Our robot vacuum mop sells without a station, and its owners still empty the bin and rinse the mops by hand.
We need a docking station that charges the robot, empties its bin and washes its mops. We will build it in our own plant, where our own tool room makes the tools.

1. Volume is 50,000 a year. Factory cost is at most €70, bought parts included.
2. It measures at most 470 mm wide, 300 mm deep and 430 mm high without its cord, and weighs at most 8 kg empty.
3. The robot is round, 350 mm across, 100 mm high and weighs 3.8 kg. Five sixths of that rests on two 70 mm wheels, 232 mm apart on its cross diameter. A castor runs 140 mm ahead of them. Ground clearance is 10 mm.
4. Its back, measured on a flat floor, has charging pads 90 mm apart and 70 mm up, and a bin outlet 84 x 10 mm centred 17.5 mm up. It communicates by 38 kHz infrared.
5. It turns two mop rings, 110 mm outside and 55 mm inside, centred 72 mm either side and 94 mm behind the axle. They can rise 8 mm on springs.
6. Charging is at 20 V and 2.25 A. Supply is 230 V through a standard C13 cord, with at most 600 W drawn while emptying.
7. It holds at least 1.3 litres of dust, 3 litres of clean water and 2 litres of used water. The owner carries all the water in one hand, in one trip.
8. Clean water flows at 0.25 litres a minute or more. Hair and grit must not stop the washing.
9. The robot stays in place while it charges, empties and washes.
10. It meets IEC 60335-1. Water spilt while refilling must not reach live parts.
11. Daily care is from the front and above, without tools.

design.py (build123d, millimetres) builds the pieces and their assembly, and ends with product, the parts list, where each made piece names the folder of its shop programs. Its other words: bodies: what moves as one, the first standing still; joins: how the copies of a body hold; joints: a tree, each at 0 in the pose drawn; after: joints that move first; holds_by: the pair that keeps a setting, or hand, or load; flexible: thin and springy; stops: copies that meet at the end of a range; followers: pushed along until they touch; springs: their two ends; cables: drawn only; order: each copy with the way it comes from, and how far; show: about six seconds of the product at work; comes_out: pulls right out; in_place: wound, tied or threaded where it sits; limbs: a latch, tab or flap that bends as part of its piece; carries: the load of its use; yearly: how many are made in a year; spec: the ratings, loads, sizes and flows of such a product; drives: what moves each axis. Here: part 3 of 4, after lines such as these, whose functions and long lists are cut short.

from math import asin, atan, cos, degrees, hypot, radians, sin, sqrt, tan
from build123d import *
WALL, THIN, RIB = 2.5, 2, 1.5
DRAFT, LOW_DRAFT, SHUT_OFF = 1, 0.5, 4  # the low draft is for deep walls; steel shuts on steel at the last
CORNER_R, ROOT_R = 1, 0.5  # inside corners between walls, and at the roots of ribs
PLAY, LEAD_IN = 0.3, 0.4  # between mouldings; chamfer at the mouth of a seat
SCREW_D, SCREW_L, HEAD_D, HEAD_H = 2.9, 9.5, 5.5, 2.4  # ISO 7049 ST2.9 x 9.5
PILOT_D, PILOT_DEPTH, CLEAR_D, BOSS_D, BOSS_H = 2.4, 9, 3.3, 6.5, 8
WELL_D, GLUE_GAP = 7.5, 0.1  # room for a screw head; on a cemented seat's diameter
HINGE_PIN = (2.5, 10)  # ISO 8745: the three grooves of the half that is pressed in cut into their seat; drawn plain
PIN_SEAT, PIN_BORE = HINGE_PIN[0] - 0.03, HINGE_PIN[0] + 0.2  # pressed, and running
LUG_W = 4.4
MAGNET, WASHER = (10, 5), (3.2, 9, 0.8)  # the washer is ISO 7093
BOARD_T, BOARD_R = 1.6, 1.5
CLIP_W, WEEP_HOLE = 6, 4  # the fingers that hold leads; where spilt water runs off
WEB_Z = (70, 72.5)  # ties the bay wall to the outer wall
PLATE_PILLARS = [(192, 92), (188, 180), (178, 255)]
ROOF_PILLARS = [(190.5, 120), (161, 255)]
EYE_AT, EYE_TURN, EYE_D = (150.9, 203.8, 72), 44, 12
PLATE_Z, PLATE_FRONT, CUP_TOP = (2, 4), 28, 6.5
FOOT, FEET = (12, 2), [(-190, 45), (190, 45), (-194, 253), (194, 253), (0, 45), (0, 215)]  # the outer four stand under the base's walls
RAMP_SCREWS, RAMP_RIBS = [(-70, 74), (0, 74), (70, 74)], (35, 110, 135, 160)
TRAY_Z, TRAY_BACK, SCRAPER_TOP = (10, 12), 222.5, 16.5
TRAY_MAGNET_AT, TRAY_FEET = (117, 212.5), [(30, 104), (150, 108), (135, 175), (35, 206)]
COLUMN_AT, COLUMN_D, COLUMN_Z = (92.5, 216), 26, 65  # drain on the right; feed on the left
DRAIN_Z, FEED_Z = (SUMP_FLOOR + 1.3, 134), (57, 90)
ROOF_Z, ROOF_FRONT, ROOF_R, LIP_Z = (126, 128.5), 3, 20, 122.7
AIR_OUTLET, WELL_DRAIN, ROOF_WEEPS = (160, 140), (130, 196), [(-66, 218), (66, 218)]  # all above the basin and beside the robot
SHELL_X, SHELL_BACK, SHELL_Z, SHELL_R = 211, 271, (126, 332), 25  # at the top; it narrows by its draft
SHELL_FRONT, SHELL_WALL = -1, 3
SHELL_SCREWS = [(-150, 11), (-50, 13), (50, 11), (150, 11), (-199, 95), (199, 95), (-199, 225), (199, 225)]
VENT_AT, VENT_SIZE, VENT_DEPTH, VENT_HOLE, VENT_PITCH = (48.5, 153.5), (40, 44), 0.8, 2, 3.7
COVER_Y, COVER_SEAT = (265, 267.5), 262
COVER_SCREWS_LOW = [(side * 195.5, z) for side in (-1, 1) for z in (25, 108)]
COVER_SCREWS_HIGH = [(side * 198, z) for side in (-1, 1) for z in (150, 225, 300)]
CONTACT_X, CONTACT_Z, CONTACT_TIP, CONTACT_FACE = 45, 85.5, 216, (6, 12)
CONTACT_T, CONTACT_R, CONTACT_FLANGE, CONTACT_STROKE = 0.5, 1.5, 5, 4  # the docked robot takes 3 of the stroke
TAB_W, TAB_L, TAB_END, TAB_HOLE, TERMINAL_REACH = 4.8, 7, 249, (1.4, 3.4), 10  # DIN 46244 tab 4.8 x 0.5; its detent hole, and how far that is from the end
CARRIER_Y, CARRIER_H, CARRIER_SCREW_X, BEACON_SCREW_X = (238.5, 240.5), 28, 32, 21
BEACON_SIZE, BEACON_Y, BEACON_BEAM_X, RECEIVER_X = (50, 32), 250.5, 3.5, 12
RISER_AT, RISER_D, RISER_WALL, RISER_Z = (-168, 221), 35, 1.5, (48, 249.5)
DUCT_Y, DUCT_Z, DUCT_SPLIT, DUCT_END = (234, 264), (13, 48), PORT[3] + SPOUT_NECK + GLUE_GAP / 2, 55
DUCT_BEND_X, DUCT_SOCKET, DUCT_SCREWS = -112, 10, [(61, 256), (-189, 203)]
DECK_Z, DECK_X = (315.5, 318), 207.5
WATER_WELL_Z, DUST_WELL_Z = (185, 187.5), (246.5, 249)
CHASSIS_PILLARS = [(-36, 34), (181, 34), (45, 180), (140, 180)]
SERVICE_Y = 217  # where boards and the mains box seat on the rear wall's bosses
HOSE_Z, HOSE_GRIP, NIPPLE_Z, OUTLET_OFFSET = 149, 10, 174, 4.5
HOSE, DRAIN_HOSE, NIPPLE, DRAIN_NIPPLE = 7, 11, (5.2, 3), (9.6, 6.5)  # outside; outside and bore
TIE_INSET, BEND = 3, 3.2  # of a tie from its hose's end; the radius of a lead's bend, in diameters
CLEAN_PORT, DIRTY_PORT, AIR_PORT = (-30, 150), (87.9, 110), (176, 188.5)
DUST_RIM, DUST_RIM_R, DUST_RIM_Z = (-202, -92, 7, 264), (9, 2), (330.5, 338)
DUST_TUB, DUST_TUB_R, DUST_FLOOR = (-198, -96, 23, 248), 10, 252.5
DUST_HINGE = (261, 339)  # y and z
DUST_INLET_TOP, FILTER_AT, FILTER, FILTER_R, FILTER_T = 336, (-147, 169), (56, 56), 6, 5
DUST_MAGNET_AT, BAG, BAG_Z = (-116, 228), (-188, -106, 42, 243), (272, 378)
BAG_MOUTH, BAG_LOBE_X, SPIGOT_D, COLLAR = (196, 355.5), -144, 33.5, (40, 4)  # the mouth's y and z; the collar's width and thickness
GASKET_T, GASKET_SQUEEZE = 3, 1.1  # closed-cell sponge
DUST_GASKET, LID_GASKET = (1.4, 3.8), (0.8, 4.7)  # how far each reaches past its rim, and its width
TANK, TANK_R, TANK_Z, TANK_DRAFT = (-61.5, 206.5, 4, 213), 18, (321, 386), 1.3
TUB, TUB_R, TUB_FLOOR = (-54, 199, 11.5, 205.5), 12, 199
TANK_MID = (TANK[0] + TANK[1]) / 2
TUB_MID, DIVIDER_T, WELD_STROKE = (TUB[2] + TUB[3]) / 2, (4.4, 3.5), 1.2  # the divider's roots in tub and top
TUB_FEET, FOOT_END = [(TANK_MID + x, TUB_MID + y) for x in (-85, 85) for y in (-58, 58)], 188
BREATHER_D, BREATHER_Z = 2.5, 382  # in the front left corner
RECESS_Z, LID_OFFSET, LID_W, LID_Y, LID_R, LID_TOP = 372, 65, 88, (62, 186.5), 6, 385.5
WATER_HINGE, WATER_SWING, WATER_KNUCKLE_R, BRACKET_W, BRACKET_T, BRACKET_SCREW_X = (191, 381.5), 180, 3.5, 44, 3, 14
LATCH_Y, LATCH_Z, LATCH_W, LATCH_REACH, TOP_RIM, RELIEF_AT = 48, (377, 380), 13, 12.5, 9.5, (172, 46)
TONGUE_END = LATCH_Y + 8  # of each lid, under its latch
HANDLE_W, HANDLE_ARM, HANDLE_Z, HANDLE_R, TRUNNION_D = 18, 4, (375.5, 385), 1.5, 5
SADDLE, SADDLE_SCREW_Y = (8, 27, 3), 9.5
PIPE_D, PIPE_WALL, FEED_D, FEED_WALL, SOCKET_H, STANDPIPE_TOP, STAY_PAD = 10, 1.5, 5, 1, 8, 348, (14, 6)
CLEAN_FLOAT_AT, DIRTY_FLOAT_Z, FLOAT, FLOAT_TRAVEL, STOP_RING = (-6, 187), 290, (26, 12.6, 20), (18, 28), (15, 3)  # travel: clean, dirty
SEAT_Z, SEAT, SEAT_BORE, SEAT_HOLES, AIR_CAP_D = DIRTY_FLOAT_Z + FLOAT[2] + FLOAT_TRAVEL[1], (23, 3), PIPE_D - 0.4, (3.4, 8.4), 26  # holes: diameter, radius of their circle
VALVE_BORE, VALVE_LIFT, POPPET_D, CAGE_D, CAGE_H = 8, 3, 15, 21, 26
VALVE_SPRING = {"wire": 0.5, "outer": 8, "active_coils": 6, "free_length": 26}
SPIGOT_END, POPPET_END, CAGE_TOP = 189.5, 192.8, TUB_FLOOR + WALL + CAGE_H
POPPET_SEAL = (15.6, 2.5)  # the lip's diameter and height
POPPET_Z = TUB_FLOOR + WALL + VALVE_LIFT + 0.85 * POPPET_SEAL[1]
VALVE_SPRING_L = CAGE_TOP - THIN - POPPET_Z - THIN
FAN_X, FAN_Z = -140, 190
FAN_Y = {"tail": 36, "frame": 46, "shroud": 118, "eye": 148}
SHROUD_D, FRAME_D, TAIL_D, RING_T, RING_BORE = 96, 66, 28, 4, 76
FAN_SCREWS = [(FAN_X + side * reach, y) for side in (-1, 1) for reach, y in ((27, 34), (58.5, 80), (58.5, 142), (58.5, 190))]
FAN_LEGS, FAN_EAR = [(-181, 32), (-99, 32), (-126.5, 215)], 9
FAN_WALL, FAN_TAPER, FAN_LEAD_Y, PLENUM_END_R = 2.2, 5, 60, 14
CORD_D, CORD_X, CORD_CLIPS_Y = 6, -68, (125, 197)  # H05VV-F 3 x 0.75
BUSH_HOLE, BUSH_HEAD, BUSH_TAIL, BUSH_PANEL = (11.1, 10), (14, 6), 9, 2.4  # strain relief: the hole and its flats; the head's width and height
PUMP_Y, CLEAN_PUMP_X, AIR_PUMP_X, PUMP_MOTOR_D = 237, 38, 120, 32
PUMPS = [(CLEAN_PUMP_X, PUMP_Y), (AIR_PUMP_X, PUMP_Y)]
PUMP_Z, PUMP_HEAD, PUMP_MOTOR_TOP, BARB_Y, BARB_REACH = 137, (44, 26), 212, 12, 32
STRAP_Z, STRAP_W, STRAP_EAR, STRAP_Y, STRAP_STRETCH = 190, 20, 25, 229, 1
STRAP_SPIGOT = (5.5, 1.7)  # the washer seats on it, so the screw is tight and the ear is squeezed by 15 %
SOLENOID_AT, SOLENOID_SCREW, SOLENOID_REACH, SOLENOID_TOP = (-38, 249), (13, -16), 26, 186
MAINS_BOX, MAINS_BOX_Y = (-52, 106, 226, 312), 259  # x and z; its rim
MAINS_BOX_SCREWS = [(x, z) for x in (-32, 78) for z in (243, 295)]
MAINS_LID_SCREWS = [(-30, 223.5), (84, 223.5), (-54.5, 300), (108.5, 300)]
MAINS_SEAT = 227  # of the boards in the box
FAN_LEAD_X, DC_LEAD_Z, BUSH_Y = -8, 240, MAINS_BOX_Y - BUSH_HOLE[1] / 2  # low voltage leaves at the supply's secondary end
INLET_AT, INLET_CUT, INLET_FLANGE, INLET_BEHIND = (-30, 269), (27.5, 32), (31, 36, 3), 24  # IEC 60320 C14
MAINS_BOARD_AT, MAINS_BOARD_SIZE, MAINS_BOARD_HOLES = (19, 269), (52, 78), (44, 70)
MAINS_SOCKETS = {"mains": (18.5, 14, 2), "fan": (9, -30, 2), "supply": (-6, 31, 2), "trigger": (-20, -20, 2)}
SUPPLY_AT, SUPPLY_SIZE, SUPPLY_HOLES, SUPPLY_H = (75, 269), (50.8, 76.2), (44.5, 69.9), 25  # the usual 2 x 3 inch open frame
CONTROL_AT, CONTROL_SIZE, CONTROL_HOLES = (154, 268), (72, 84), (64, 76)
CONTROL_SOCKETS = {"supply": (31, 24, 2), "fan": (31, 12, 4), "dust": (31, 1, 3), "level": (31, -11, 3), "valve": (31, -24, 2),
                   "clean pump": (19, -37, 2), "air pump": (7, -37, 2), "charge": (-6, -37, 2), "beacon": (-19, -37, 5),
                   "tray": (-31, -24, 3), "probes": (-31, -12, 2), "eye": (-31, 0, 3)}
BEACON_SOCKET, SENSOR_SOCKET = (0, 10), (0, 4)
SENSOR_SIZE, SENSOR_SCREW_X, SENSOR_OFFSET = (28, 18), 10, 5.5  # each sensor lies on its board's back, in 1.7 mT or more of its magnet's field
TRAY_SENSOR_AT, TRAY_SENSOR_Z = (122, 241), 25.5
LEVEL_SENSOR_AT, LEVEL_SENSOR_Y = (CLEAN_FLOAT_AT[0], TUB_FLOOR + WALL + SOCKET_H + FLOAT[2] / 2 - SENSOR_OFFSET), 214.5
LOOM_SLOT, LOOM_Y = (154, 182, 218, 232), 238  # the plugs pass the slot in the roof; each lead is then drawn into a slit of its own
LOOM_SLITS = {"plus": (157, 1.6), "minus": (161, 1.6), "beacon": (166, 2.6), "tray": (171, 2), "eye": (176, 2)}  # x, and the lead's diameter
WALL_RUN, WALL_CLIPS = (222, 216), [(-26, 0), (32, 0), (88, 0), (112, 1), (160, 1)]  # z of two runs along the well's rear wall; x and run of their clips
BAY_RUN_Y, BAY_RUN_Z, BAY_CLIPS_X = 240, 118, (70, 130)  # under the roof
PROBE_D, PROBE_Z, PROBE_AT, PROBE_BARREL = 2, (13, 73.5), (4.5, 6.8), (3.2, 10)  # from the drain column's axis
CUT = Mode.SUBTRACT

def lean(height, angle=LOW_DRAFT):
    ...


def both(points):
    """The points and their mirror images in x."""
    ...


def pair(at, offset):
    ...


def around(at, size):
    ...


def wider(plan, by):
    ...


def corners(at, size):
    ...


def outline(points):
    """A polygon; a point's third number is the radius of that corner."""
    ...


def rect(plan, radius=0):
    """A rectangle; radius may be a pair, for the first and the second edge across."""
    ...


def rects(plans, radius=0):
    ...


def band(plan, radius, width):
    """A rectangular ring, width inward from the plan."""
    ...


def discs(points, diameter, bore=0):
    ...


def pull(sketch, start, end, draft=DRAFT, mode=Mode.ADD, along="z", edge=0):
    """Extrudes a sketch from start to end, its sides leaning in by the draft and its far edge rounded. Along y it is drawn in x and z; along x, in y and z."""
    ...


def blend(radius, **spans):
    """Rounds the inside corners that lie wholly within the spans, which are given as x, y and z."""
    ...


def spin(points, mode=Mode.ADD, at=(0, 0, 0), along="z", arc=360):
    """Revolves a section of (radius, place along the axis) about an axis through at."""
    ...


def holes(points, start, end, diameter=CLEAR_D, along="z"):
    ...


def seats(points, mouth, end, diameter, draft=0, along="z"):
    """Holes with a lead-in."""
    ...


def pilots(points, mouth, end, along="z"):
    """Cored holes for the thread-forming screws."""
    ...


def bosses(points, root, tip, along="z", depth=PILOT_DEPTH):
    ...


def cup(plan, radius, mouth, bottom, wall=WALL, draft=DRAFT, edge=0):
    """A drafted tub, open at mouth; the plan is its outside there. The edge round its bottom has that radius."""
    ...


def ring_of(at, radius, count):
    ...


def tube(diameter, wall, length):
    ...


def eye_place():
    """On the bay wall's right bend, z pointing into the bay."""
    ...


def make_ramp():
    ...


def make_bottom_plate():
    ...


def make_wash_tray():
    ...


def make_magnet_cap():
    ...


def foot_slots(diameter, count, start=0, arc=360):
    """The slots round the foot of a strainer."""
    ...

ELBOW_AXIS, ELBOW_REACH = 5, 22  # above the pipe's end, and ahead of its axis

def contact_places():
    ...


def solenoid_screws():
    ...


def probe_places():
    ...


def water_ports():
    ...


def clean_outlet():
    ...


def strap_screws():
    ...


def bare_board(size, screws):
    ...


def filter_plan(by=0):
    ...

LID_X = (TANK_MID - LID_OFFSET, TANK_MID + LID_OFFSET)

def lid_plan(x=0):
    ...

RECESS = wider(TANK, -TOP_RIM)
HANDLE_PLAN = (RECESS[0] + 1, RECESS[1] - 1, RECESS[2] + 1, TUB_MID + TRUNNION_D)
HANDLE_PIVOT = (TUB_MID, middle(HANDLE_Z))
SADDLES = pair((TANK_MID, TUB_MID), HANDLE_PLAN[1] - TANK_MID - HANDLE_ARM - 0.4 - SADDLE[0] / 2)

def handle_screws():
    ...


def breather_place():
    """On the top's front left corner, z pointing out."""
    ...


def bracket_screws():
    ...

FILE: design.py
def make_tank_top(breather=True):
    """Vibration welded to the tub, with the stroke along the divider; drawn as welded, without the 0.8 of rim that melts away"""
    rim, top = TANK_Z
    notch, sill = (LID_X[0] - LID_W / 2 - 2, LID_X[1] + LID_W / 2 + 2), 2 * WATER_HINGE[1] - LID_TOP
    mouths = [wider(lid_plan(x), -5.5) for x in LID_X]
    latches = [(x, LATCH_Y) for x in LID_X]
    with BuildPart() as piece:
        cup(TANK, TANK_R, rim, top, WALL, TANK_DRAFT)
        with BuildPart():
            pull(rect((TANK_MID - DIVIDER_T[1] / 2, TANK_MID + DIVIDER_T[1] / 2, TANK[2], TANK[3])), top - 1, rim, LOW_DRAFT)
            pull(rect(wider(TANK, -1), TANK_R), rim, top, TANK_DRAFT, Mode.INTERSECT)
        # one recess takes lids and handle; behind the lids its hollow rim steps down to a sill, on which they lie when open
        pull(rect(wider(RECESS, THIN), TANK_R - TOP_RIM + THIN), top - 1, RECESS_Z - WALL)
        pull(rect((notch[0] - WALL, notch[1] + WALL, RECESS[3] + 1, TANK[3] - WALL)), top - 1, sill - WALL)
        blend(CORNER_R)
        pull(rect(RECESS, TANK_R - TOP_RIM), top, RECESS_Z, DRAFT, CUT, edge=CORNER_R)
        pull(rect((*notch, WATER_HINGE[0], TANK[3] + 1)), top, sill, DRAFT, CUT)
        # filling mouths with collars that locate the gaskets; the dirty side's relief valve; the clean side's breather
        pull(rects([wider(mouth, RIB) for mouth in mouths], 5), RECESS_Z, RECESS_Z + GASKET_T)
        pull(rects(mouths, 3.5), RECESS_Z + GASKET_T, RECESS_Z - WALL, DRAFT, CUT)
        holes([RELIEF_AT], RECESS_Z, RECESS_Z - WALL, 3)
        holes(ring_of(RELIEF_AT, 4.2, 4), RECESS_Z, RECESS_Z - WALL, 2)
        if breather:
            with Locations(breather_place()):
                Cylinder(BREATHER_D / 2, 2 * WALL + 2, mode=CUT)
        # ribs under the handle's bar and trunnions; bosses
        pull(rects([(x - 1, x + 1, HANDLE_PLAN[2] + 0.5, HANDLE_PLAN[2] + HANDLE_W) for x in LID_X]), RECESS_Z, HANDLE_Z[0])
        pull(rects([around(at, (THIN, TRUNNION_D - 0.2)) for at in SADDLES]), RECESS_Z, HANDLE_PIVOT[1] - TRUNNION_D / 2 - 0.1)
        blind = handle_screws() + bracket_screws()
        pull(discs(blind, BOSS_D), RECESS_Z - 1, RECESS_Z - PILOT_DEPTH - RIB, LOW_DRAFT)
        pilots(blind, RECESS_Z, RECESS_Z - PILOT_DEPTH)
        pull(discs(latches, BOSS_D + 2), RECESS_Z, LATCH_Z[0] - 0.2, LOW_DRAFT)
        bosses(latches, LATCH_Z[0] - 0.2, LATCH_Z[1] + 0.2, depth=9.6)
    return piece.part


def make_water_tub():
    floor = TUB_FLOOR + WALL
    pipes = [DIRTY_PORT, AIR_PORT, CLEAN_FLOAT_AT]
    with BuildPart() as tub:
        pull(rect(TANK, TANK_R), DECK_Z[1], TANK_Z[0], 0)
        pull(rect(TUB, TUB_R), TANK_Z[0], TUB_FLOOR, edge=CORNER_R + WALL)
        with BuildPart(mode=CUT):
            pull(rect(wider(TUB, -WALL), TUB_R - WALL), TANK_Z[0], floor)
            pull(rect((TANK_MID - DIVIDER_T[0] / 2, TANK_MID + DIVIDER_T[0] / 2, 0, TANK[3] + 5)), floor, TANK_Z[0], LOW_DRAFT, CUT)
        blend(CORNER_R)
        # the side keys guide the top along the weld's stroke; those at front and back leave it room, and trap the flash
        keys = [(x, x + RIB, 40, 175) for x in (TANK[0] + WALL + PLAY, TANK[1] - WALL - PLAY - RIB)]
        keys += [(x, x + 80, y, y + RIB) for x in (-30, 95) for y in (TANK[2] + WALL + WELD_STROKE, TANK[3] - WALL - WELD_STROKE - RIB)]
        pull(rects(keys), TANK_Z[0], TANK_Z[0] + THIN, 0)
        # sockets for the pipes and the valve's cage; spigots and feet underneath
        pull(discs(pipes, PIPE_D + 2 * THIN), floor, floor + SOCKET_H)
        seats(pipes, floor + SOCKET_H, floor, PIPE_D + 3 * GLUE_GAP, LOW_DRAFT)
        pull(discs([CLEAN_PORT], CAGE_D + 2 * RIB + 0.1, CAGE_D + 0.1), floor, floor + RIB, 0)
        pull(discs(water_ports(), VALVE_BORE + 2 * RIB + 0.2), TUB_FLOOR, SPIGOT_END + 0.6, LOW_DRAFT)
        pull(discs(water_ports(), VALVE_BORE + 2 * RIB), SPIGOT_END + 0.6, SPIGOT_END, 35)
        holes(water_ports(), SPIGOT_END, floor, VALVE_BORE)
        pull(discs(TUB_FEET, VALVE_BORE + 2 * RIB, VALVE_BORE - 0.4), TUB_FLOOR, FOOT_END, LOW_DRAFT)
        pull(discs([(TANK_MID, TUB_MID)], 4), TUB_FLOOR, FOOT_END)
    return tub.part


def make_water_lid():
    """Drawn about x = 0."""
    y, z = WATER_HINGE
    rim, ear = RECESS_Z + GASKET_T - GASKET_SQUEEZE, BRACKET_W / 2 + PLAY
    with BuildPart() as lid:
        cup(lid_plan(), LID_R, rim, LID_TOP, 2.2, LOW_DRAFT)
        blend(CORNER_R)
        pull(rects([(x - RIB / 2, x + RIB / 2, LID_Y[0] + 1, LID_Y[1] - 1) for x in (-15, 15)]), LID_TOP - 1, LID_TOP - 8)
        blend(ROOT_R)
        tongue = [(-13, rim), (13, rim), (13, LATCH_Z[0] - 1.2), (7, LATCH_Z[0]), (-7, LATCH_Z[0]), (-13, LATCH_Z[0] - 1.2)]
        pull(outline(tongue), LID_Y[0] + 1, TONGUE_END, 0, along="y")
        knuckle = rect((LID_Y[1] - 1, y + WATER_KNUCKLE_R, z - WATER_KNUCKLE_R, z + WATER_KNUCKLE_R)) - rect((y, y + 10, z - 10, z + 10)) + discs([WATER_HINGE], 2 * WATER_KNUCKLE_R)
        for side in (-1, 1):
            pull(knuckle, side * ear, side * (ear + LUG_W), 0, along="x")
        holes([WATER_HINGE], -LID_W / 2, LID_W / 2, PIN_SEAT, "x")
    return lid.part


def make_hinge_bracket():
    """Drawn about x = 0."""
    y, z = WATER_HINGE
    half = WATER_KNUCKLE_R - 0.1
    with BuildPart() as bracket:
        pull(rect((-BRACKET_W / 2, BRACKET_W / 2, y - half, y + half)), RECESS_Z, RECESS_Z + BRACKET_T, 0)
        with BuildPart():
            pull(rects([around(at, (4, 2 * half)) for at in pair((0, y), BRACKET_W / 2 - 2)]), RECESS_Z + BRACKET_T, z + half, LOW_DRAFT)
            pull(rect((y - half, y + half, RECESS_Z, z + half), (0, half - 0.1)), -BRACKET_W, BRACKET_W, 0, Mode.INTERSECT, "x")
        holes([WATER_HINGE], -BRACKET_W / 2, BRACKET_W / 2, PIN_BORE, "x")
        holes(pair((0, y), BRACKET_SCREW_X), RECESS_Z, RECESS_Z + BRACKET_T)
    return bracket.part


def make_latch():
    """A turn button; it holds the lid's tongue down on the gasket."""
    thick = LATCH_Z[1] - LATCH_Z[0]
    with BuildPart() as latch:
        pull(rect((-LATCH_W / 2, LATCH_W / 2, -LATCH_REACH, LATCH_REACH), 5), 0, thick, 0)
        pull(rects([around((0, side * 8.8), (THIN + 0.4, 6.4)) for side in (-1, 1)], 0.8), thick, LID_TOP - LATCH_Z[0], 2)
        holes([(0, 0)], 0, thick, BOSS_D + PLAY)
    return latch.part


def make_handle():
    """A bail right across both chambers: the hand takes it above the load, whichever chamber is full."""
    left, right, front, back = HANDLE_PLAN
    plan = rect(HANDLE_PLAN, (TANK_R - TOP_RIM - 1, 0)) - rect((left + HANDLE_ARM, right - HANDLE_ARM, front + HANDLE_W, back + 1), (1.5, 0))
    with BuildPart() as handle:
        for face in HANDLE_Z:
            pull(plan, HANDLE_PIVOT[1], face)
        fillet(handle.edges().group_by(Axis.Z)[-1], HANDLE_R)
        pull(rect((left + THIN, right - THIN, front + WALL, front + HANDLE_W - WALL), (5.5, RIB)), HANDLE_Z[0], HANDLE_Z[1] - WALL, DRAFT, CUT, edge=CORNER_R)
        for (x, _), arm in zip(SADDLES, (left + THIN, right - THIN)):
            pull(discs([HANDLE_PIVOT], TRUNNION_D), arm, x + (x - arm) / 2, 0, along="x")
    return handle.part


def saddle_bearing():
    radius, axis = TRUNNION_D / 2 + 0.15, HANDLE_PIVOT[1] - RECESS_Z
    mouth = radius + lean(axis, SHUT_OFF)
    return outline([(-mouth, 0), (mouth, 0), (radius, axis), (-radius, axis)]) + discs([(0, axis)], 2 * radius)


def make_handle_saddle():
    """Holds a trunnion down on its rib; origin under its middle."""
    width, length, thick = SADDLE
    with BuildPart() as saddle:
        pull(rect(around((0, 0), (width, length)), 2), 0, thick, 0)
        pull(rect(around((0, 0), (width - 0.1, TRUNNION_D + 2 * WALL + 0.6)), 1), thick, LID_TOP - RECESS_Z)
        pull(saddle_bearing(), -width, width, 0, CUT, "x")
        holes([(0, side * SADDLE_SCREW_Y) for side in (-1, 1)], 0, thick)
    return saddle.part


def make_lid_gasket():
    with BuildPart() as gasket:
        pull(band(wider(lid_plan(), LID_GASKET[0]), LID_R + LID_GASKET[0], LID_GASKET[1]), 0, GASKET_T, 0)
    return gasket.part


def make_dust_gasket():
    with BuildPart() as gasket:
        pull(band(wider(DUST_TUB, DUST_GASKET[0]), DUST_TUB_R + DUST_GASKET[0], DUST_GASKET[1]), 0, GASKET_T, 0)
    return gasket.part


def make_inlet_filter():
    with BuildPart() as foam:
        pull(filter_plan(), 0, FILTER_T, 0)
    return foam.part


def make_standpipe():
    return tube(PIPE_D, PIPE_WALL, STANDPIPE_TOP - TUB_FLOOR - WALL)


def make_float_guide():
    return tube(PIPE_D, PIPE_WALL, SOCKET_H + FLOAT[2] + FLOAT_TRAVEL[0] + STOP_RING[1] + 2)


def make_float_stop():
    with BuildPart() as ring:
        pull(discs([(0, 0)], STOP_RING[0]), 0, STOP_RING[1])
        seats([(0, 0)], 0, STOP_RING[1], PIPE_D + GLUE_GAP)
    return ring.part


def make_air_cap():
    """Over the air pipe's end, origin under its hub: the pump draws only from below, through the seat."""
    end, seat = STANDPIPE_TOP - SEAT_Z - SEAT[1], SEAT[0] - 0.4
    roof = end + 4
    with BuildPart() as cap:
        pull(discs([(0, 0)], AIR_CAP_D), 1 - SEAT[1], roof + THIN)
        pull(discs([(0, 0)], seat), 1 - SEAT[1], 0, 0, CUT)
        with BuildPart(mode=CUT):
            pull(discs([(0, 0)], seat - 1.4), 0, roof)
            pull(discs([(0, 0)], PIPE_D + 3.2) - rect(around((0, 0), (5, 2 * PIPE_D))), roof, 0, LOW_DRAFT, CUT)
        seats([(0, 0)], 0, end, PIPE_D + 2 * GLUE_GAP, LOW_DRAFT)
        pull(discs([(0, 0)], PIPE_D - 2 * PIPE_WALL), end, roof, DRAFT, CUT)
    return cap.part


def make_air_seat():
    """Squeezed between pipe and cap; should the level sensor fail, the rising float covers its holes."""
    with BuildPart() as seat:
        pull(discs([(0, 0)], SEAT[0], SEAT_BORE), 0, SEAT[1], 0)
        holes(ring_of((0, 0), SEAT_HOLES[1], 4), 0, SEAT[1], SEAT_HOLES[0])
    return seat.part


def make_pipe_stay():
    """Ties a standpipe to the tub's rear wall or to the divider; origin on the pipe's axis, in the top face."""
    wall = TUB[3] - WALL - lean(TANK_Z[0] - DIRTY_FLOAT_Z, DRAFT) - AIR_PORT[1] - GLUE_GAP / 2
    with BuildPart() as stay:
        pull(discs([(0, 0)], STOP_RING[0]) + rect((-3, 3, 0, wall - 1)), 0, -STOP_RING[1])
        pull(rect((-STAY_PAD[0] / 2, STAY_PAD[0] / 2, wall - THIN, wall)), 0, -STAY_PAD[1])
        seats([(0, 0)], -STOP_RING[1], 0, PIPE_D + GLUE_GAP)
    return stay.part


def cross(span, thick):
    return rects([around((0, 0), (span, thick)), around((0, 0), (thick, span))])


def make_poppet():
    """Origin under its head; water passes between the ribs of its stem."""
    shoulder = CAGE_TOP - THIN - POPPET_Z - 1
    with BuildPart() as poppet:
        pull(discs([(0, 0)], POPPET_D), 0, THIN, 0)
        pull(discs([(0, 0)], VALVE_BORE), 0, -1.5, 0)
        pull(cross(VALVE_BORE - 0.4, 1.4), -1.5, POPPET_END - POPPET_Z, LOW_DRAFT)
        pull(cross(6, 1.6), THIN, shoulder, LOW_DRAFT)
        pull(discs([(0, 0)], 2), shoulder, shoulder + VALVE_LIFT + 3.5, LOW_DRAFT)
    return poppet.part


def make_poppet_seal():
    """Stretched over the poppet's neck; the spring bends its lip on the tub's floor."""
    bore, lip, end = VALVE_BORE / 2 - 0.2, POPPET_SEAL[0] / 2, -POPPET_SEAL[1]
    with BuildPart() as seal:
        spin([(bore, 0), (lip - 1.6, 0), (lip, end + 0.5), (lip - 0.4, end), (lip - 1, end), (lip - 2.5, -1.2), (bore, -1.2)])
    return seal.part


def cage_slots():
    return foot_slots(CAGE_D, 10)


def make_valve_cage():
    """Seats the spring, guides the poppet and strains the water."""
    with BuildPart() as cage:
        pull(discs([(0, 0)], CAGE_D), 0, CAGE_H)
        pull(discs([(0, 0)], CAGE_D - 2 * RIB), 0, CAGE_H - THIN, DRAFT, CUT, edge=CORNER_R)
        holes([(0, 0)], 0, CAGE_H, 2.4)
        add(cage_slots(), mode=CUT)
    return cage.part


def make_valve_spring():
    return tube(VALVE_SPRING["outer"], VALVE_SPRING["wire"], VALVE_SPRING_L)


# Bought parts
ON_END = (Align.CENTER, Align.CENTER, Align.MIN)
MOTOR_L = FAN_Y["eye"] - FAN_Y["tail"]  # the fan motor runs along +z from its inlet
SHROUD_L, FRAME_END = FAN_Y["eye"] - FAN_Y["shroud"], FAN_Y["eye"] - FAN_Y["frame"]
STACK, BRUSH_Z, BRUSH_REACH, FAN_BEARING, FAN_BEARINGS_Z = (46, 70), 88, 40, (8, 22, 7), (22, 102)  # bearings 608

def make_fan_frame():
    shroud, frame, seat = SHROUD_D / 2, FRAME_D / 2, FAN_BEARING[1] / 2
    with BuildPart() as motor:
        spin([(17, 0), (shroud, 0, 3), (shroud, SHROUD_L), (frame, SHROUD_L), (frame, FRAME_END, 3), (TAIL_D / 2, FRAME_END), (TAIL_D / 2, MOTOR_L), (5, MOTOR_L),
              (5, MOTOR_L - 3), (seat, MOTOR_L - 3), (seat, FRAME_END - 1.5), (frame - 1.2, FRAME_END - 1.5, 2), (frame - 1.2, SHROUD_L - 1), (seat + 3, SHROUD_L - 1),
              (seat + 3, SHROUD_L + 1), (seat, SHROUD_L + 1), (seat, 20), (seat + 3, 20), (seat + 3, SHROUD_L - 3), (shroud - 0.8, SHROUD_L - 3), (shroud - 0.8, 0.8, 2.2), (17, 0.8)])
        holes(ring_of((0, 0), 23, 6), SHROUD_L - 4, SHROUD_L, 13)
        pull(rect((-16, 16, STACK[1] + 6, FRAME_END - 6), 3), -frame, frame, 0, CUT, "y")
        pull(rects([(side * 25.8 - 14.2, side * 25.8 + 14.2, -6, 6) for side in (-1, 1)]), BRUSH_Z - 5, BRUSH_Z + 5, 0)
    return motor.part


def make_fan_stator():
    with BuildPart() as stator:
        pull(discs([(0, 0)], FRAME_D - 2.4, 36), *STACK, 0)
        holes(pair((0, 0), 19), *STACK, 15)
    return stator.part


def make_fan_coil():
    with BuildPart() as coil:
        pull(discs([(0, 0)], 56, 39) & rect((-19, 19, 0, 30)), 0, 9, 0)
    return coil.part


def make_fan_bearing():
    with BuildPart() as bearing:
        pull(discs([(0, 0)], FAN_BEARING[1], FAN_BEARING[0] + 0.04), 0, FAN_BEARING[2], 0)
    return bearing.part


def make_fan_rotor():
    shaft = FAN_BEARING[0] / 2
    with BuildPart() as rotor:
        spin([(0, 6), (shaft + 2, 6), (shaft + 2, 11), (42, 11), (42, 11.8), (shaft + 2, 11.8), (shaft + 2, 21.8), (shaft, 21.8), (shaft, STACK[0] - 9), (14, STACK[0] - 9, 3), (14, STACK[0]), (17.5, STACK[0]),
              (17.5, STACK[1]), (14, STACK[1]), (14, STACK[1] + 9, 2), (11.4, STACK[1] + 9), (11.4, BRUSH_Z + 8), (shaft, BRUSH_Z + 8), (shaft, MOTOR_L - 2), (0, MOTOR_L - 2)])
        pull(discs([(0, 0)], 84, 34), 2, 2.8, 0)
        with PolarLocations(28, 9):
            with Locations((0, 0, 2.8)):
                Box(28, 0.8, 8.2, rotation=(0, 0, 45), align=ON_END)
    return rotor.part


def hose_barbs(points, root, tip):
    """Along x, at places in y and z."""
    pull(discs(points, 5), root, tip, 0, along="x")
    pull(discs(points, 6), tip + (4 if root > tip else -4), tip, 8, along="x")
    holes(points, root, tip, 3, "x")


def pump_case(way):
    """A head with two hose barbs toward way."""
    diameter, height = PUMP_HEAD
    top = PUMP_MOTOR_TOP - PUMP_Z
    with BuildPart() as case:
        pull(discs([(0, 0)], diameter), 0, height, 0)
        chamfer(case.edges().group_by(Axis.Z)[0], 1.5)
        barbs = pair((0, HOSE_Z - PUMP_Z), BARB_Y)
        pull(discs(barbs, 8), 0, way * (BARB_REACH - HOSE_GRIP - 0.5), 0, along="x")
        hose_barbs(barbs, 0, way * BARB_REACH)
        holes([(0, 0)], THIN, height - 3, diameter - 8)
        holes([(0, 0)], THIN, top, 4.1)
    return case.part


def make_clean_pump_head():
    return pump_case(-1)


def make_air_pump_head():
    return pump_case(1)


def pump_motor(gear_length):
    low, top = PUMP_HEAD[1], PUMP_MOTOR_TOP - PUMP_Z
    with BuildPart() as motor:
        pull(discs([(0, 0)], PUMP_MOTOR_D), low, top, 0)
        fillet(motor.edges().group_by(Axis.Z)[-1], 1)
        if gear_length:
            pull(discs([(0, 0)], PUMP_MOTOR_D + 3), low, low + gear_length, 0)
        pull(discs([(0, 0)], 10), top, top + 2, 0)
        pull(rects([around(at, (0.6, 3)) for at in pair((0, 0), 10)]), top, top + 4, 0)
        holes([(0, 0)], low, top - 5, 4.1)
    return motor.part


def make_clean_pump_motor():
    return pump_motor(11)


def make_air_pump_motor():
    return pump_motor(0)


def make_clean_pump_rotor():
    """Three rollers between two plates."""
    with BuildPart() as rotor:
        pull(discs([(0, 0)], 4), 4, PUMP_MOTOR_TOP - PUMP_Z - 6, 0)
        for z in (4, 18):
            pull(discs([(0, 0)], 24), z, z + THIN, 0)
        with Locations((0, 0, 6)):
            with PolarLocations(9, 3):
                Cylinder(5, 12, align=ON_END)
    return rotor.part


def make_pump_tube():
    """The soft tube that the rollers squeeze against the head's wall, drawn flattened."""
    with BuildPart() as soft:
        with BuildSketch(Plane.XZ):
            with Locations((16.1, HOSE_Z - PUMP_Z)):
                SlotOverall(8, 3.8, rotation=90)
                SlotOverall(5.4, 1.2, rotation=90, mode=CUT)
        revolve(axis=Axis.Z, revolution_arc=250)
    return soft.part


def make_air_pump_rotor():
    """The eccentric that works the diaphragm."""
    with BuildPart() as rotor:
        pull(discs([(0, 0)], 4), 8, PUMP_MOTOR_TOP - PUMP_Z - 6, 0)
        pull(discs([(3, 0)], 20), 8, 16, 0)
    return rotor.part


def make_solenoid_body():
    """Origin under its foot."""
    axis = HOSE_Z - ROOF_Z[1] - BOSS_H
    x, y = SOLENOID_SCREW
    with BuildPart() as body:
        pull(rect((-x - 4, x + 4, y - 4, 9), 2), 0, THIN, 0)
        pull(rect(around((0, 0), (24, 18)), 3), THIN, axis + 9, 0)
        for side in (-1, 1):
            hose_barbs([(0, axis)], 0, side * SOLENOID_REACH)
        holes(pair((0, y), x), 0, THIN)
    return body.part


def make_solenoid_coil():
    low, top = HOSE_Z - ROOF_Z[1] - BOSS_H + 9, SOLENOID_TOP - ROOF_Z[1] - BOSS_H
    with BuildPart() as coil:
        pull(rect(around((0, 0), (22, 20)), 3), low, top, 0)
        pull(rects([around(at, (0.6, 3)) for at in pair((0, 0), 4)]), top, top + 4, 0)
    return coil.part


def make_inlet():
    """IEC 60320 C14 with a fuse drawer; its flange seats on z = 0."""
    width, height, thick = INLET_FLANGE
    pins = [(-7, 3), (7, 3), (0, 7)]
    with BuildPart() as inlet:
        pull(rect(around((0, 0), (width, height)), 2), 0, thick, 0)
        pull(rect(wider(around((0, 0), INLET_CUT), -0.2), 2.3), 0, -INLET_BEHIND, 0)
        pull(outline([(-12.3, -3.3), (12.3, -3.3), (12.3, 8.3), (7.3, 13.3), (-7.3, 13.3), (-12.3, 8.3)]), thick, thick - 16.5, 0, CUT)
        pull(rects([around(at, (2, 4)) for at in pins]), thick - 17, thick - 1.5, 0)
        pull(rects([around(at, (0.8, 6.3)) for at in pins]), -INLET_BEHIND, -INLET_BEHIND - 8, 0)
        for side in (-1, 1):
            edge = side * (INLET_CUT[0] / 2 - 0.5)
            pull(outline([(edge, -THIN - 0.1), (edge + side * 1.2, -THIN - 0.1), (edge, -THIN - 7)]), -4, 4, 0, along="y")
        pull(band(around((0, -10.2), (24, 8)), 1, 0.5), thick, thick - 1.5, 0, CUT)
    return inlet.part


def make_supply_board():
    return bare_board(SUPPLY_SIZE, corners((0, 0), SUPPLY_HOLES))


def make_supply_parts():
    """Transformer, choke, capacitors and the two headers, on a thin common foot."""
    with BuildPart() as parts:
        pull(rect(around((0, 0), (34, 72))), BOARD_T, BOARD_T + 0.5, 0)
        pull(rects([around((0, -7), (28, 15)), around((0, -7), (15, 22))], 1), BOARD_T, SUPPLY_H, 0)
        pull(rect(around((-9, 20), (12, 10)), 1), BOARD_T, 18, 0)
        pull(discs([(9, 14)], 16), BOARD_T, SUPPLY_H - 1, 0)
        pull(discs(pair((0, -24), 9), 9), BOARD_T, 19, 0)
        pull(rects([around((0, side * 33), (12, 6)) for side in (-1, 1)]), BOARD_T, 12, 0)
    return parts.part


def make_eye():
    """Its lens lies on z = 0."""
    with BuildPart() as eye:
        spin([(0, 0), (EYE_D / 2 - 0.05, 0, 0.5), (EYE_D / 2 - 0.05, -3), (EYE_D / 2 + 1.5, -3), (EYE_D / 2 + 1.5, -5), (EYE_D / 2 - 1, -5), (EYE_D / 2 - 1, -14), (0, -14)])
    return eye.part


def make_float():
    """It touches its pipe with four ribs only, so dirt can't jam it."""
    with BuildPart() as ring:
        spin([(FLOAT[1] / 2, 0), (FLOAT[0] / 2, 0, 2), (FLOAT[0] / 2, FLOAT[2], 2), (FLOAT[1] / 2, FLOAT[2])])
        pull(cross(FLOAT[1] + 1, 1.2) - discs([(0, 0)], PIPE_D + 0.8), 0, FLOAT[2], 0)
    return ring.part


def make_dust_bag():
    """In use it bellies out against the ribs and round the inlet pipe; drawn with flat sides"""
    y, z = BAG_MOUTH
    with BuildPart() as bag:
        for inset, mode in ((0, Mode.ADD), (0.5, CUT)):
            left, right, front, back = wider(BAG, -inset)
            lobe, big, small = BAG_LOBE_X + inset, 6 - inset, 1.5 - inset
            pull(outline([(left, front, big), (right, front, big), (right, back, big), (lobe, back, big), (lobe, y - inset), (left, y - inset, small)]), BAG_Z[0] + inset, BAG_Z[1] - inset, 0, mode)
        holes([(RISER_AT[0], z)], y - 1, y, SPIGOT_D - 3, "y")
    return bag.part


def make_bag_collar():
    """Grips the elbow's spigot; its tab lies on top, under the lid."""
    (y, z), (width, thick), x = BAG_MOUTH, COLLAR, RISER_AT[0]
    with BuildPart() as collar:
        pull(rect((x - width / 2, x + width / 2, z - width / 2, BAG_Z[1] + THIN), 4), y, y + thick, 0, along="y")
        pull(rect((x - 12, x + 12, y + 1, y + 26), (0, 8)), BAG_Z[1], BAG_Z[1] + THIN, 0)
        holes([(x, z)], y, y + thick, SPIGOT_D - 0.6, "y")
    return collar.part


def make_bag_flap():
    """Hangs by its upper edge inside the bag's mouth: the air lifts it, and it falls shut when the fan stops or the bag is taken off."""
    y, z = BAG_MOUTH
    with BuildPart() as flap:
        pull(rect(around((RISER_AT[0], z), (SPIGOT_D + 2, SPIGOT_D + 2)), (12, 2)), y - 0.5, y - 1.3, 0, along="y")
    return flap.part


def rod(diameter, length, edge):
    with BuildPart() as piece:
        Cylinder(diameter / 2, length, align=ON_END)
        chamfer(piece.edges().filter_by(GeomType.CIRCLE), edge)
    return piece.part


def make_hinge_pin():
    return rod(*HINGE_PIN, 0.2)


def make_probe():
    """The barrel, into which its maker crimps the lead, is also its stop."""
    pin, length, barrel = PROBE_D / 2, PROBE_Z[1] - PROBE_Z[0], PROBE_BARREL[0] / 2
    with BuildPart() as probe:
        spin([(0, 0), (pin - 0.2, 0), (pin, 0.2), (pin, length), (barrel, length), (barrel, length + PROBE_BARREL[1], 0.4), (0, length + PROBE_BARREL[1])])
    return probe.part


def make_tab_terminal():
    """A flag receptacle; origin on the end of the tab, which comes from -z."""
    with BuildPart() as terminal:
        pull(rect(around((0, 0), (8, 3.4)), 1), 0.3 - TAB_L, 1, 0)
        pull(discs([(0, -3)], 3.2), 0, TERMINAL_REACH, 0, along="x")
        pull(rect(around((0, 0), (TAB_W, CONTACT_T - 0.02))), -TAB_L, 0, 0, CUT)
        pull(discs([(0, -TAB_HOLE[1])], TAB_HOLE[0] - 0.2), CONTACT_T / 2, -0.05, 20, along="y")  # its detent
    return terminal.part


def make_cord_bush():
    """Its head seats on z = 0, its flats face y; drawn closed, without the ridges that bend the cord"""
    hole, (head, height) = BUSH_HOLE[0] / 2, BUSH_HEAD
    with BuildPart() as bush:
        spin([(0, 0), (hole - 0.1, 0), (hole - 0.1, -BUSH_PANEL - 0.1), (hole + 0.5, -BUSH_PANEL - 0.1), (hole - 0.9, -BUSH_TAIL), (0, -BUSH_TAIL)])
        pull(rect(around((0, 0), (head, BUSH_HOLE[1] - 0.2))), -BUSH_TAIL, 0, 0, Mode.INTERSECT)
        pull(discs([(0, 0)], head) & rect(around((0, 0), (head + 1, BUSH_HOLE[1] + 2.4))), 0, height, 0)
        holes([(0, 0)], -BUSH_TAIL, height, CORD_D)
    return bush.part


def cable_tie(bundle):
    """Drawn shut round the z axis, with its tail cut off."""
    with BuildPart() as tie:
        pull(discs([(0, 0)], bundle + 2), -1.25, 1.25, 0)
        pull(rect((-2.5, 2.5, bundle / 2, bundle / 2 + 3.6), 0.6), -2.35, 2.35, 0)
        holes([(0, 0)], -3, 3, bundle)
    return tie.part


def make_hose_tie():
    return cable_tie(HOSE)


def make_drain_tie():
    return cable_tie(DRAIN_HOSE)


def make_relief_valve():
    """An umbrella under the tank's top; it lets air in before a blocked drain can strain the walls. Origin on its seat."""
    with BuildPart() as valve:
        spin([(0, -2.2), (3, -2), (7, -0.4), (7, 0), (6.2, 0), (3, -1.1), (1.6, -1.1), (1.6, WALL), (2, WALL + 0.3), (1.1, WALL + 2.5), (0, WALL + 2.5)])
    return valve.part


def make_inlet_valve():
    """A duckbill on the dirty water's pipe, whose end lies on z = 0: water comes in, and none runs out when the tank is tipped."""
    with BuildPart() as valve:
        for radius, tip, mode in ((PIPE_D / 2 + 1, 15, Mode.ADD), (PIPE_D / 2 - 0.2, 13, CUT)):
            with BuildPart(mode=mode):
                pull(discs([(0, 0)], 2 * radius), -SOCKET_H, tip, 0)
                side = [(radius + 1, -SOCKET_H), (radius + 1, 0), (radius - PIPE_D / 2 + 0.25, tip)]
                pull(outline(side + [(-r, z) for r, z in side[::-1]]), -PIPE_D, PIPE_D, 0, Mode.INTERSECT, "x")
    return valve.part


def make_magnet():
    return rod(*MAGNET, 0.2)


def make_foot():
    with BuildPart() as foot:
        pull(discs([(0, 0)], FOOT[0]), 0, -FOOT[1], 25)
    return foot.part


def make_washer():
    return tube(WASHER[1], (WASHER[1] - WASHER[0]) / 2, WASHER[2])


def make_screw():
    with BuildPart() as screw:
        spin([(0, -SCREW_L), (0.3, -SCREW_L), (SCREW_D / 2, 2.3 - SCREW_L), (SCREW_D / 2, 0), (HEAD_D / 2, 0), (HEAD_D / 2, 1.4), (1.8, HEAD_H), (0, HEAD_H)])
        pull(cross(3, 0.7), HEAD_H, HEAD_H - 1.3, 0, CUT)
    return screw.part


# Where things go
UP, DOWN, FRONT, BACK, LEFT, RIGHT = (0, 0, 1), (0, 0, -1), (0, -1, 0), (0, 1, 0), (-1, 0, 0), (1, 0, 0)


def facing(origin, way):
    """A place whose z points that way; on an upright wall its y points up."""
    across = {UP: RIGHT, DOWN: RIGHT, FRONT: RIGHT, BACK: LEFT, LEFT: FRONT, RIGHT: BACK}[way]
    return Plane(origin, across, way).location


def on_floor(points, z, way=UP):
    return [facing((x, y, z), way) for x, y in points]


def on_wall(points, y, way=BACK):
    return [facing((x, y, z), way) for x, z in points]


def spot(place, x, y, z):
    return tuple((place * Pos(x, y, z)).position)


MOTOR_PLACE = facing((FAN_X, FAN_Y["eye"], FAN_Z), FRONT)
CLEAN_PUMP_PLACE, AIR_PUMP_PLACE = on_floor(PUMPS, PUMP_Z)
SOLENOID_PLACE = Pos(*SOLENOID_AT, ROOF_Z[1] + BOSS_H)
CONTROL_PLACE, = on_wall([CONTROL_AT], SERVICE_Y)
MAINS_BOARD_PLACE, SUPPLY_PLACE = on_wall([MAINS_BOARD_AT, SUPPLY_AT], MAINS_SEAT)
INLET_PLACE, = on_wall([INLET_AT], MAINS_BOX_Y + THIN)
BEACON_PLACE = facing((0, BEACON_Y + BOARD_T, CONTACT_Z), FRONT)
SENSOR_PLACES = [Pos(*TRAY_SENSOR_AT, TRAY_SENSOR_Z), facing((*DUST_MAGNET_AT, DUST_WELL_Z[0] - BOSS_H), DOWN), on_wall([LEVEL_SENSOR_AT], LEVEL_SENSOR_Y)[0] * Rot(0, 0, 180)]
TUB_INSIDE = TUB_FLOOR + WALL
FLOAT_PLACES = [(*CLEAN_FLOAT_AT, TUB_INSIDE + SOCKET_H), (*AIR_PORT, DIRTY_FLOAT_Z)]
BUSH_PLACES = [facing((FAN_X + SHROUD_D / 2 + RING_T + FAN_WALL, FAN_LEAD_Y, FAN_Z), RIGHT), facing((FAN_LEAD_X, BUSH_Y, MAINS_BOX[2]), DOWN),
               facing((MAINS_BOX[1], BUSH_Y, DC_LEAD_Z), RIGHT) * Rot(0, 0, 90)]
TERMINAL_PLACES = [place * Pos(0, CONTACT_FACE[1] / 2 + CONTACT_FLANGE - CONTACT_T / 2, 0) for place in on_wall(contact_places(), TAB_END)]
PIN_PLACES = [facing((DUST_RIM[0] + 0.2, *DUST_HINGE), RIGHT), facing((DUST_RIM[1] - 0.2, *DUST_HINGE), LEFT)]
PIN_PLACES += [facing((x + side * (BRACKET_W / 2 + PLAY + LUG_W), *WATER_HINGE), way) for x in LID_X for side, way in ((-1, RIGHT), (1, LEFT))]
VENT_FOAM_PLACE = Pos(SHELL_WALL - SHELL_X, 0, SHELL_Z[1]) * Rot(0, -LOW_DRAFT, 0) * facing((0, VENT_AT[0] + 3, VENT_AT[1] + 3.5 - SHELL_Z[1]), RIGHT)
WASHER_Z, WASHER_Y = LATCH_Z[1] + 0.2, STRAP_Y + STRAP_SPIGOT[1]
SCREWS = {
    "ramp": on_floor(RAMP_SCREWS, CUP_TOP - THIN, DOWN),
    "duct": on_floor(DUCT_SCREWS, DUCT_SPLIT),
    "tray sensor": on_floor(pair(TRAY_SENSOR_AT, SENSOR_SCREW_X), TRAY_SENSOR_Z + BOARD_T),
    "carrier": on_wall(pair((0, CONTACT_Z), CARRIER_SCREW_X), CARRIER_Y[1]),
    "beacon": on_wall(pair((0, CONTACT_Z), BEACON_SCREW_X), BEACON_Y + BOARD_T),
    "plate": on_floor(both(PLATE_PILLARS), WEB_Z[0] - THIN, DOWN),
    "shell": on_floor(SHELL_SCREWS, ROOF_Z[0], DOWN),
    "roof": on_floor(both(ROOF_PILLARS), WEB_Z[1] + THIN),
    "fan cover": on_floor(FAN_SCREWS, FAN_Z + WALL),
    "fan legs": on_floor(FAN_LEGS, ROOF_Z[1] + BOSS_H + THIN),
    "valve": on_floor(solenoid_screws(), ROOF_Z[1] + BOSS_H + THIN),
    "dust sensor": on_floor(pair(DUST_MAGNET_AT, SENSOR_SCREW_X), DUST_WELL_Z[0] - BOSS_H - BOARD_T, DOWN),
    "chassis": on_floor(CHASSIS_PILLARS, ROOF_Z[1] + BOSS_H + THIN),
    "straps": on_wall(strap_screws(), WASHER_Y + WASHER[2]),
    "level sensor": on_wall(pair(LEVEL_SENSOR_AT, SENSOR_SCREW_X), LEVEL_SENSOR_Y + BOARD_T),
    "control": on_wall(corners(CONTROL_AT, CONTROL_HOLES), SERVICE_Y + BOARD_T),
    "mains box": on_wall(MAINS_BOX_SCREWS, SERVICE_Y + THIN),
    "mains boards": on_wall(corners(MAINS_BOARD_AT, MAINS_BOARD_HOLES) + corners(SUPPLY_AT, SUPPLY_HOLES), MAINS_SEAT + BOARD_T),
    "mains lid": on_wall(MAINS_LID_SCREWS, MAINS_BOX_Y + THIN),
    "rear cover": on_wall(COVER_SCREWS_LOW + COVER_SCREWS_HIGH, COVER_SEAT + THIN),
}
TANK_SCREWS = {
    "hinges": on_floor(bracket_screws(), RECESS_Z + BRACKET_T),
    "latches": on_floor([(x, LATCH_Y) for x in LID_X], WASHER_Z + WASHER[2]),
    "handle": on_floor(handle_screws(), RECESS_Z + SADDLE[2]),
}


def copies(piece, count, first=1):
    return [f"{piece}-{k}" for k in range(first, first + count)]


def screws(job):
    piece, table = ("Screw", SCREWS) if job in SCREWS else ("Tank screw", TANK_SCREWS)
    before = list(table)[:list(table).index(job)]
    return copies(piece, len(table[job]), 1 + sum(len(table[name]) for name in before))


def put(names, way, travel):
    return {"put": [names] if isinstance(names, str) else names, "from": way, "travel": travel}


def first(*names):
    return {"put": list(names)}


def directions(points):
    return [(Vector(b[:3]) - Vector(a[:3])).normalized() for a, b in zip(points, points[1:])]


def lead(diameter, finish, *points, end="frame"):
    """A wire or hose through corner points. Each corner is rounded to a little over three diameters, or to its fourth number; the last one moves with the body at the end."""
    ways = directions(points)
    through = [(Vector(points[0][:3]), ways[0])]
    for corner, before, after in zip(points[1:], ways, ways[1:]):
        run = (corner[3] if len(corner) > 3 else BEND * diameter) * tan(radians(before.get_angle(after)) / 2)
        through += [(Vector(corner[:3]) - before * run, before), (Vector(corner[:3]) + after * run, after)][:2 if run > 0.01 else 1]
    through.append((Vector(points[-1][:3]), ways[-1]))
    bodies = ["frame"] * (len(through) - 3) + [end] * 3
    return {"d": diameter, "finish": finish, "through": [[body, [round(v, 2) for v in p], [round(v, 4) for v in way]] for body, (p, way) in zip(bodies, through)]}


def cord_core(cord, offset):
    """The corners of one core of a cord, which keeps its place in the sheath round every bend."""
    ways, offset, moved = directions(cord), Vector(offset), []
    for point, before, after in zip(cord[1:], ways, ways[1:]):
        mitre = (before + after).normalized()
        moved.append((*(Vector(point) + offset - before * offset.dot(mitre) / before.dot(mitre)), BEND * CORD_D))
        offset -= mitre * 2 * offset.dot(mitre)
    return [*moved, tuple(Vector(cord[-1]) + offset)]


def plug(place, socket, pole=0, pitch=0, height=6):
    """Where a wire leaves a socket on a board: sockets on the side edges stand upright."""
    x, y = socket[:2]
    shift = pole * pitch / 2
    return spot(place, *((x, y + shift) if abs(x) > abs(y) else (x + shift, y)), BOARD_T + height)


def at_depth(point, y):
    return point[0], y, point[2]


def mains_wiring():
    """Only two sheathed cords leave the box, each through a strain relief: the fan's, and the one with 20 V and the trigger."""
    def mains(name, pole=0):
        return plug(MAINS_BOARD_PLACE, MAINS_SOCKETS[name], pole, 7.9, 9)

    clipped, brush = FAN_Z + CORD_D / 2, FAN_X + BRUSH_REACH
    fan_cord = [(FAN_LEAD_X, BUSH_Y, MAINS_BOX[2] + BUSH_TAIL + 1), (FAN_LEAD_X, BUSH_Y, 200), (CORD_X, BUSH_Y, 200), (CORD_X, CORD_CLIPS_Y[1] + CLIP_W, clipped),
                (CORD_X, CORD_CLIPS_Y[0] - CLIP_W, clipped), (-60, 90, FAN_Z), (-60, FAN_LEAD_Y, FAN_Z), (brush + 4, FAN_LEAD_Y, FAN_Z)]
    dc_cord = [(MAINS_BOX[1] - BUSH_TAIL - 1, BUSH_Y, DC_LEAD_Z), (132, BUSH_Y, DC_LEAD_Z), (132, BUSH_Y, 261)]
    leads = [lead(CORD_D, "black pvc", *fan_cord), lead(CORD_D, "grey pvc", *dc_cord)]

    def to_fan(x, y, z):
        """From a height above the bush, down one core of the fan's cord."""
        *way, end = cord_core(fan_cord, (x, y, 0))
        return (FAN_LEAD_X + x, BUSH_Y + y, z), *way, (brush, *end[1:])

    def to_control(y, z, socket):
        """Along one core of the low-voltage cord, and on to a socket."""
        *way, end = cord_core(dc_cord, (0, y, z))
        return (dc_cord[0][0] - 4, BUSH_Y + y, DC_LEAD_Z + z), *way, (*end[:2], socket[2] - 14), at_depth(socket, end[1]), socket

    for pole, colour, dc_colour in ((1, "brown pvc", "red pvc"), (-1, "blue pvc", "black pvc")):
        tab, socket, high, deep = spot(INLET_PLACE, -7 * pole, 6, -INLET_BEHIND - 5), mains("mains", pole), 303 - 2 * pole, 252 - 2 * pole
        leads.append(lead(2, colour, tab, (tab[0], tab[1], high), (tab[0], deep, high), (socket[0], deep, high), at_depth(socket, deep), socket))
        socket, high = mains("fan", pole), 257 - 2 * pole
        leads.append(lead(2, colour, socket, at_depth(socket, BUSH_Y - 1.1 * pole), (socket[0], BUSH_Y - 1.1 * pole, high), *to_fan(0.6, -1.1 * pole, high)))
        socket, header = mains("supply", pole), spot(SUPPLY_PLACE, -4 * pole, 33, 12)
        leads.append(lead(1.6, colour, socket, at_depth(socket, 250 + 2 * pole), at_depth(header, 250 + 2 * pole), header))
        header = spot(SUPPLY_PLACE, 2 * pole, -33, 12)
        leads.append(lead(1.6, dc_colour, header, at_depth(header, BUSH_Y + 0.9 * pole), *to_control(0.9 * pole, -1.5, plug(CONTROL_PLACE, CONTROL_SOCKETS["supply"], -pole, 4))))
    earth, trigger = spot(INLET_PLACE, 0, 4, -INLET_BEHIND - 5), plug(MAINS_BOARD_PLACE, MAINS_SOCKETS["trigger"])
    leads.append(lead(2, "green pvc", earth, (*earth[:2], 245), (earth[0], BUSH_Y, 245), *to_fan(-1.3, 0, 245)))
    leads.append(lead(3, "orange pvc", trigger, at_depth(trigger, BUSH_Y), (60, BUSH_Y, DC_LEAD_Z + 1.3), *to_control(0, 1.3, plug(CONTROL_PLACE, CONTROL_SOCKETS["fan"]))))
    return leads


def wiring():
    """The low-voltage leads lie in the clips on the well's rear wall and under the roof, and in the roof's slits."""
    def control(name, pole=0, pitch=2.5):
        return plug(CONTROL_PLACE, CONTROL_SOCKETS[name], pole, pitch)

    def along_wall(y, x, socket):
        """The upper run's end: up between box and board, and round into a socket."""
        return (x, y, upper), (x, y, socket[2]), (x, 234, socket[2]), at_depth(socket, 234), socket

    def to_slit(name, socket):
        return socket, at_depth(socket, LOOM_Y), (socket[0], LOOM_Y, 215), (LOOM_SLITS[name][0], LOOM_Y, 175)

    def under_roof(name, z):
        return (LOOM_SLITS[name][0], LOOM_Y, z), (BAY_CLIPS_X[1] + 10, BAY_RUN_Y, z)

    tray, dust, level = (plug(place, SENSOR_SOCKET) for place in SENSOR_PLACES)
    (upper, lower), tag_z, leads = WALL_RUN, PUMP_MOTOR_TOP + 2.5, []
    for pole, name, colour, terminal, body in ((1, "plus", "red pvc", TERMINAL_PLACES[1], "right contact"), (-1, "minus", "black pvc", TERMINAL_PLACES[0], "left contact")):
        for pump, x, deep in (("clean pump", CLEAN_PUMP_X, 250 + pole), ("air pump", AIR_PUMP_X, 245.5 + pole)):
            tag, socket = (x - 10 * pole, PUMP_Y + 1.5, tag_z), control(pump, pole)
            leads.append(lead(1.3, colour, tag, at_depth(tag, deep), (socket[0], deep, tag_z), at_depth(socket, deep), socket))
        tag, y = (SOLENOID_AT[0] - 4 * pole, SOLENOID_AT[1] - 1.5, SOLENOID_TOP + 2), 209 - 0.7 * pole
        leads.append(lead(1.3, colour, tag, at_depth(tag, y), (tag[0], y, upper), *along_wall(y, 113.5 - 0.8 * pole, control("valve", -pole))))
        # a loop before each terminal takes up its contact's stroke
        (x, y, z), run = spot(terminal, TERMINAL_REACH, 0, -3), BAY_RUN_Z + 0.6 + 0.9 * pole
        leads.append(lead(LOOM_SLITS[name][1], colour, *to_slit(name, control("charge", pole)), *under_roof(name, run),
                          (x + 25, BAY_RUN_Y, run), (x + 10, y, run), (x - 8, y, run), (x - 8, y, z), (x, y, z), end=body))
        socket, probe, y, x = control("probes", pole, 2), probe_places()[pole < 0], 210 - 0.9 * pole, 80 - pole
        leads.append(lead(1.8, "yellow pvc", socket, at_depth(socket, 232), (198 + pole, 232, socket[2]), (198 + pole, y, socket[2]), (198 + pole, y, lower), (x, y, lower), (x, y, 175),
                          (*probe, 150), (*probe, PROBE_Z[1] + PROBE_BARREL[1])))
    leads.append(lead(2, "grey pvc", dust, (*dust[:2], upper), (-75, 211.4, upper), *along_wall(211.4, 107.8, control("dust"))))
    leads.append(lead(2, "grey pvc", level, at_depth(level, 231), (11, 231, lower), (16, 213.5, upper), *along_wall(213.5, 110, control("level"))))
    beacon, run = spot(BEACON_PLACE, BEACON_SOCKET[0], BEACON_SIZE[1] / 2, BOARD_T + 2.5), BAY_RUN_Z - 2.6
    leads.append(lead(LOOM_SLITS["beacon"][1], "grey pvc", *to_slit("beacon", control("beacon")), *under_roof("beacon", run), (22, BAY_RUN_Y, run), (*beacon[:2], run), beacon))
    leads.append(lead(LOOM_SLITS["tray"][1], "grey pvc", *to_slit("tray", control("tray")), (LOOM_SLITS["tray"][0], LOOM_Y, tray[2] + 7), (*tray[:2], tray[2] + 7), tray))
    socket, x = control("eye"), LOOM_SLITS["eye"][0]
    leads.append(lead(LOOM_SLITS["eye"][1], "grey pvc", socket, at_depth(socket, 245), (socket[0], 245, 205), (x, LOOM_Y, 170), (x, LOOM_Y, 100), spot(eye_place(), 0, 0, -30), spot(eye_place(), 0, 0, -14)))
    return leads


def hose_runs():
    """Corner points of the thin hoses and of the drain hose. The three on the chassis' nipples are tied on before it is lowered; their other ends are joined from the open back."""
    near, far, reach = PUMP_Y - BARB_Y, PUMP_Y + BARB_Y, BARB_REACH - HOSE_GRIP
    feed, elbow = (-COLUMN_AT[0], COLUMN_AT[1]), DRAIN_Z[1] + ELBOW_AXIS
    nipple, valve = NIPPLE_Z + HOSE_GRIP, SOLENOID_REACH - HOSE_GRIP
    thin = [
        [(*clean_outlet(), nipple), (*clean_outlet(), HOSE_Z), (-114, far, HOSE_Z), (SOLENOID_AT[0] - valve, far, HOSE_Z)],
        [(SOLENOID_AT[0] + valve, far, HOSE_Z), (CLEAN_PUMP_X - reach, far, HOSE_Z)],
        [(CLEAN_PUMP_X - reach, near, HOSE_Z), (0, near, HOSE_Z), (*feed, 175), (*feed, FEED_Z[1] - HOSE_GRIP)],
        [(*AIR_PORT, nipple), (*AIR_PORT, HOSE_Z), (202, far, HOSE_Z), (AIR_PUMP_X + reach, far, HOSE_Z)],
        [(AIR_PUMP_X + reach, near, HOSE_Z), (177, near, HOSE_Z), (172, 188, 143), (*AIR_OUTLET, 184), (*AIR_OUTLET, ROOF_Z[1] + 1)],
    ]
    return thin, [[(COLUMN_AT[0], COLUMN_AT[1] - ELBOW_REACH + HOSE_GRIP, elbow), (COLUMN_AT[0], 180, elbow), (*DIRTY_PORT, elbow), (*DIRTY_PORT, nipple)]]


def hoses():
    """Silicone, 4 x 7 and 8 x 11, stretched over each nipple. Clean water runs from the tank through valve and pump to the feed pipe.
    The air pump empties the dirty chamber of air, which draws the water up from the basin, and blows that air back into the bay."""
    def through_ties(run):
        start, end = (tuple(place.position) for place in tie_places([run]))
        return run[0], start, *run[1:-1], end, run[-1]

    return [lead(diameter, "clear silicone", *through_ties(run)) for diameter, runs in zip((HOSE, DRAIN_HOSE), hose_runs()) for run in runs]


def tie_places(runs):
    """A tie on each end of each hose, behind the barb."""
    ends = [(Vector(way[0]), directions(way)[0]) for run in runs for way in (run, run[::-1])]
    return [Plane(end + way * TIE_INSET, z_dir=way).location for end, way in ends]


def several(make, places):
    piece = make()
    return [place * piece for place in places]


if __name__ == "__main__":
    assembly = Compound(children=[
        Location() * make_bottom_plate(),  # Bottom plate-1
        *several(make_foot, on_floor(FEET, PLATE_Z[0])),  # Foot
        Location() * make_ramp(),  # Ramp-1
        Location() * make_wash_tray(),  # Wash tray-1
        Pos(*TRAY_MAGNET_AT, TRAY_Z[1] + MAGNET[1]) * make_magnet_cap(),  # Magnet cap-1
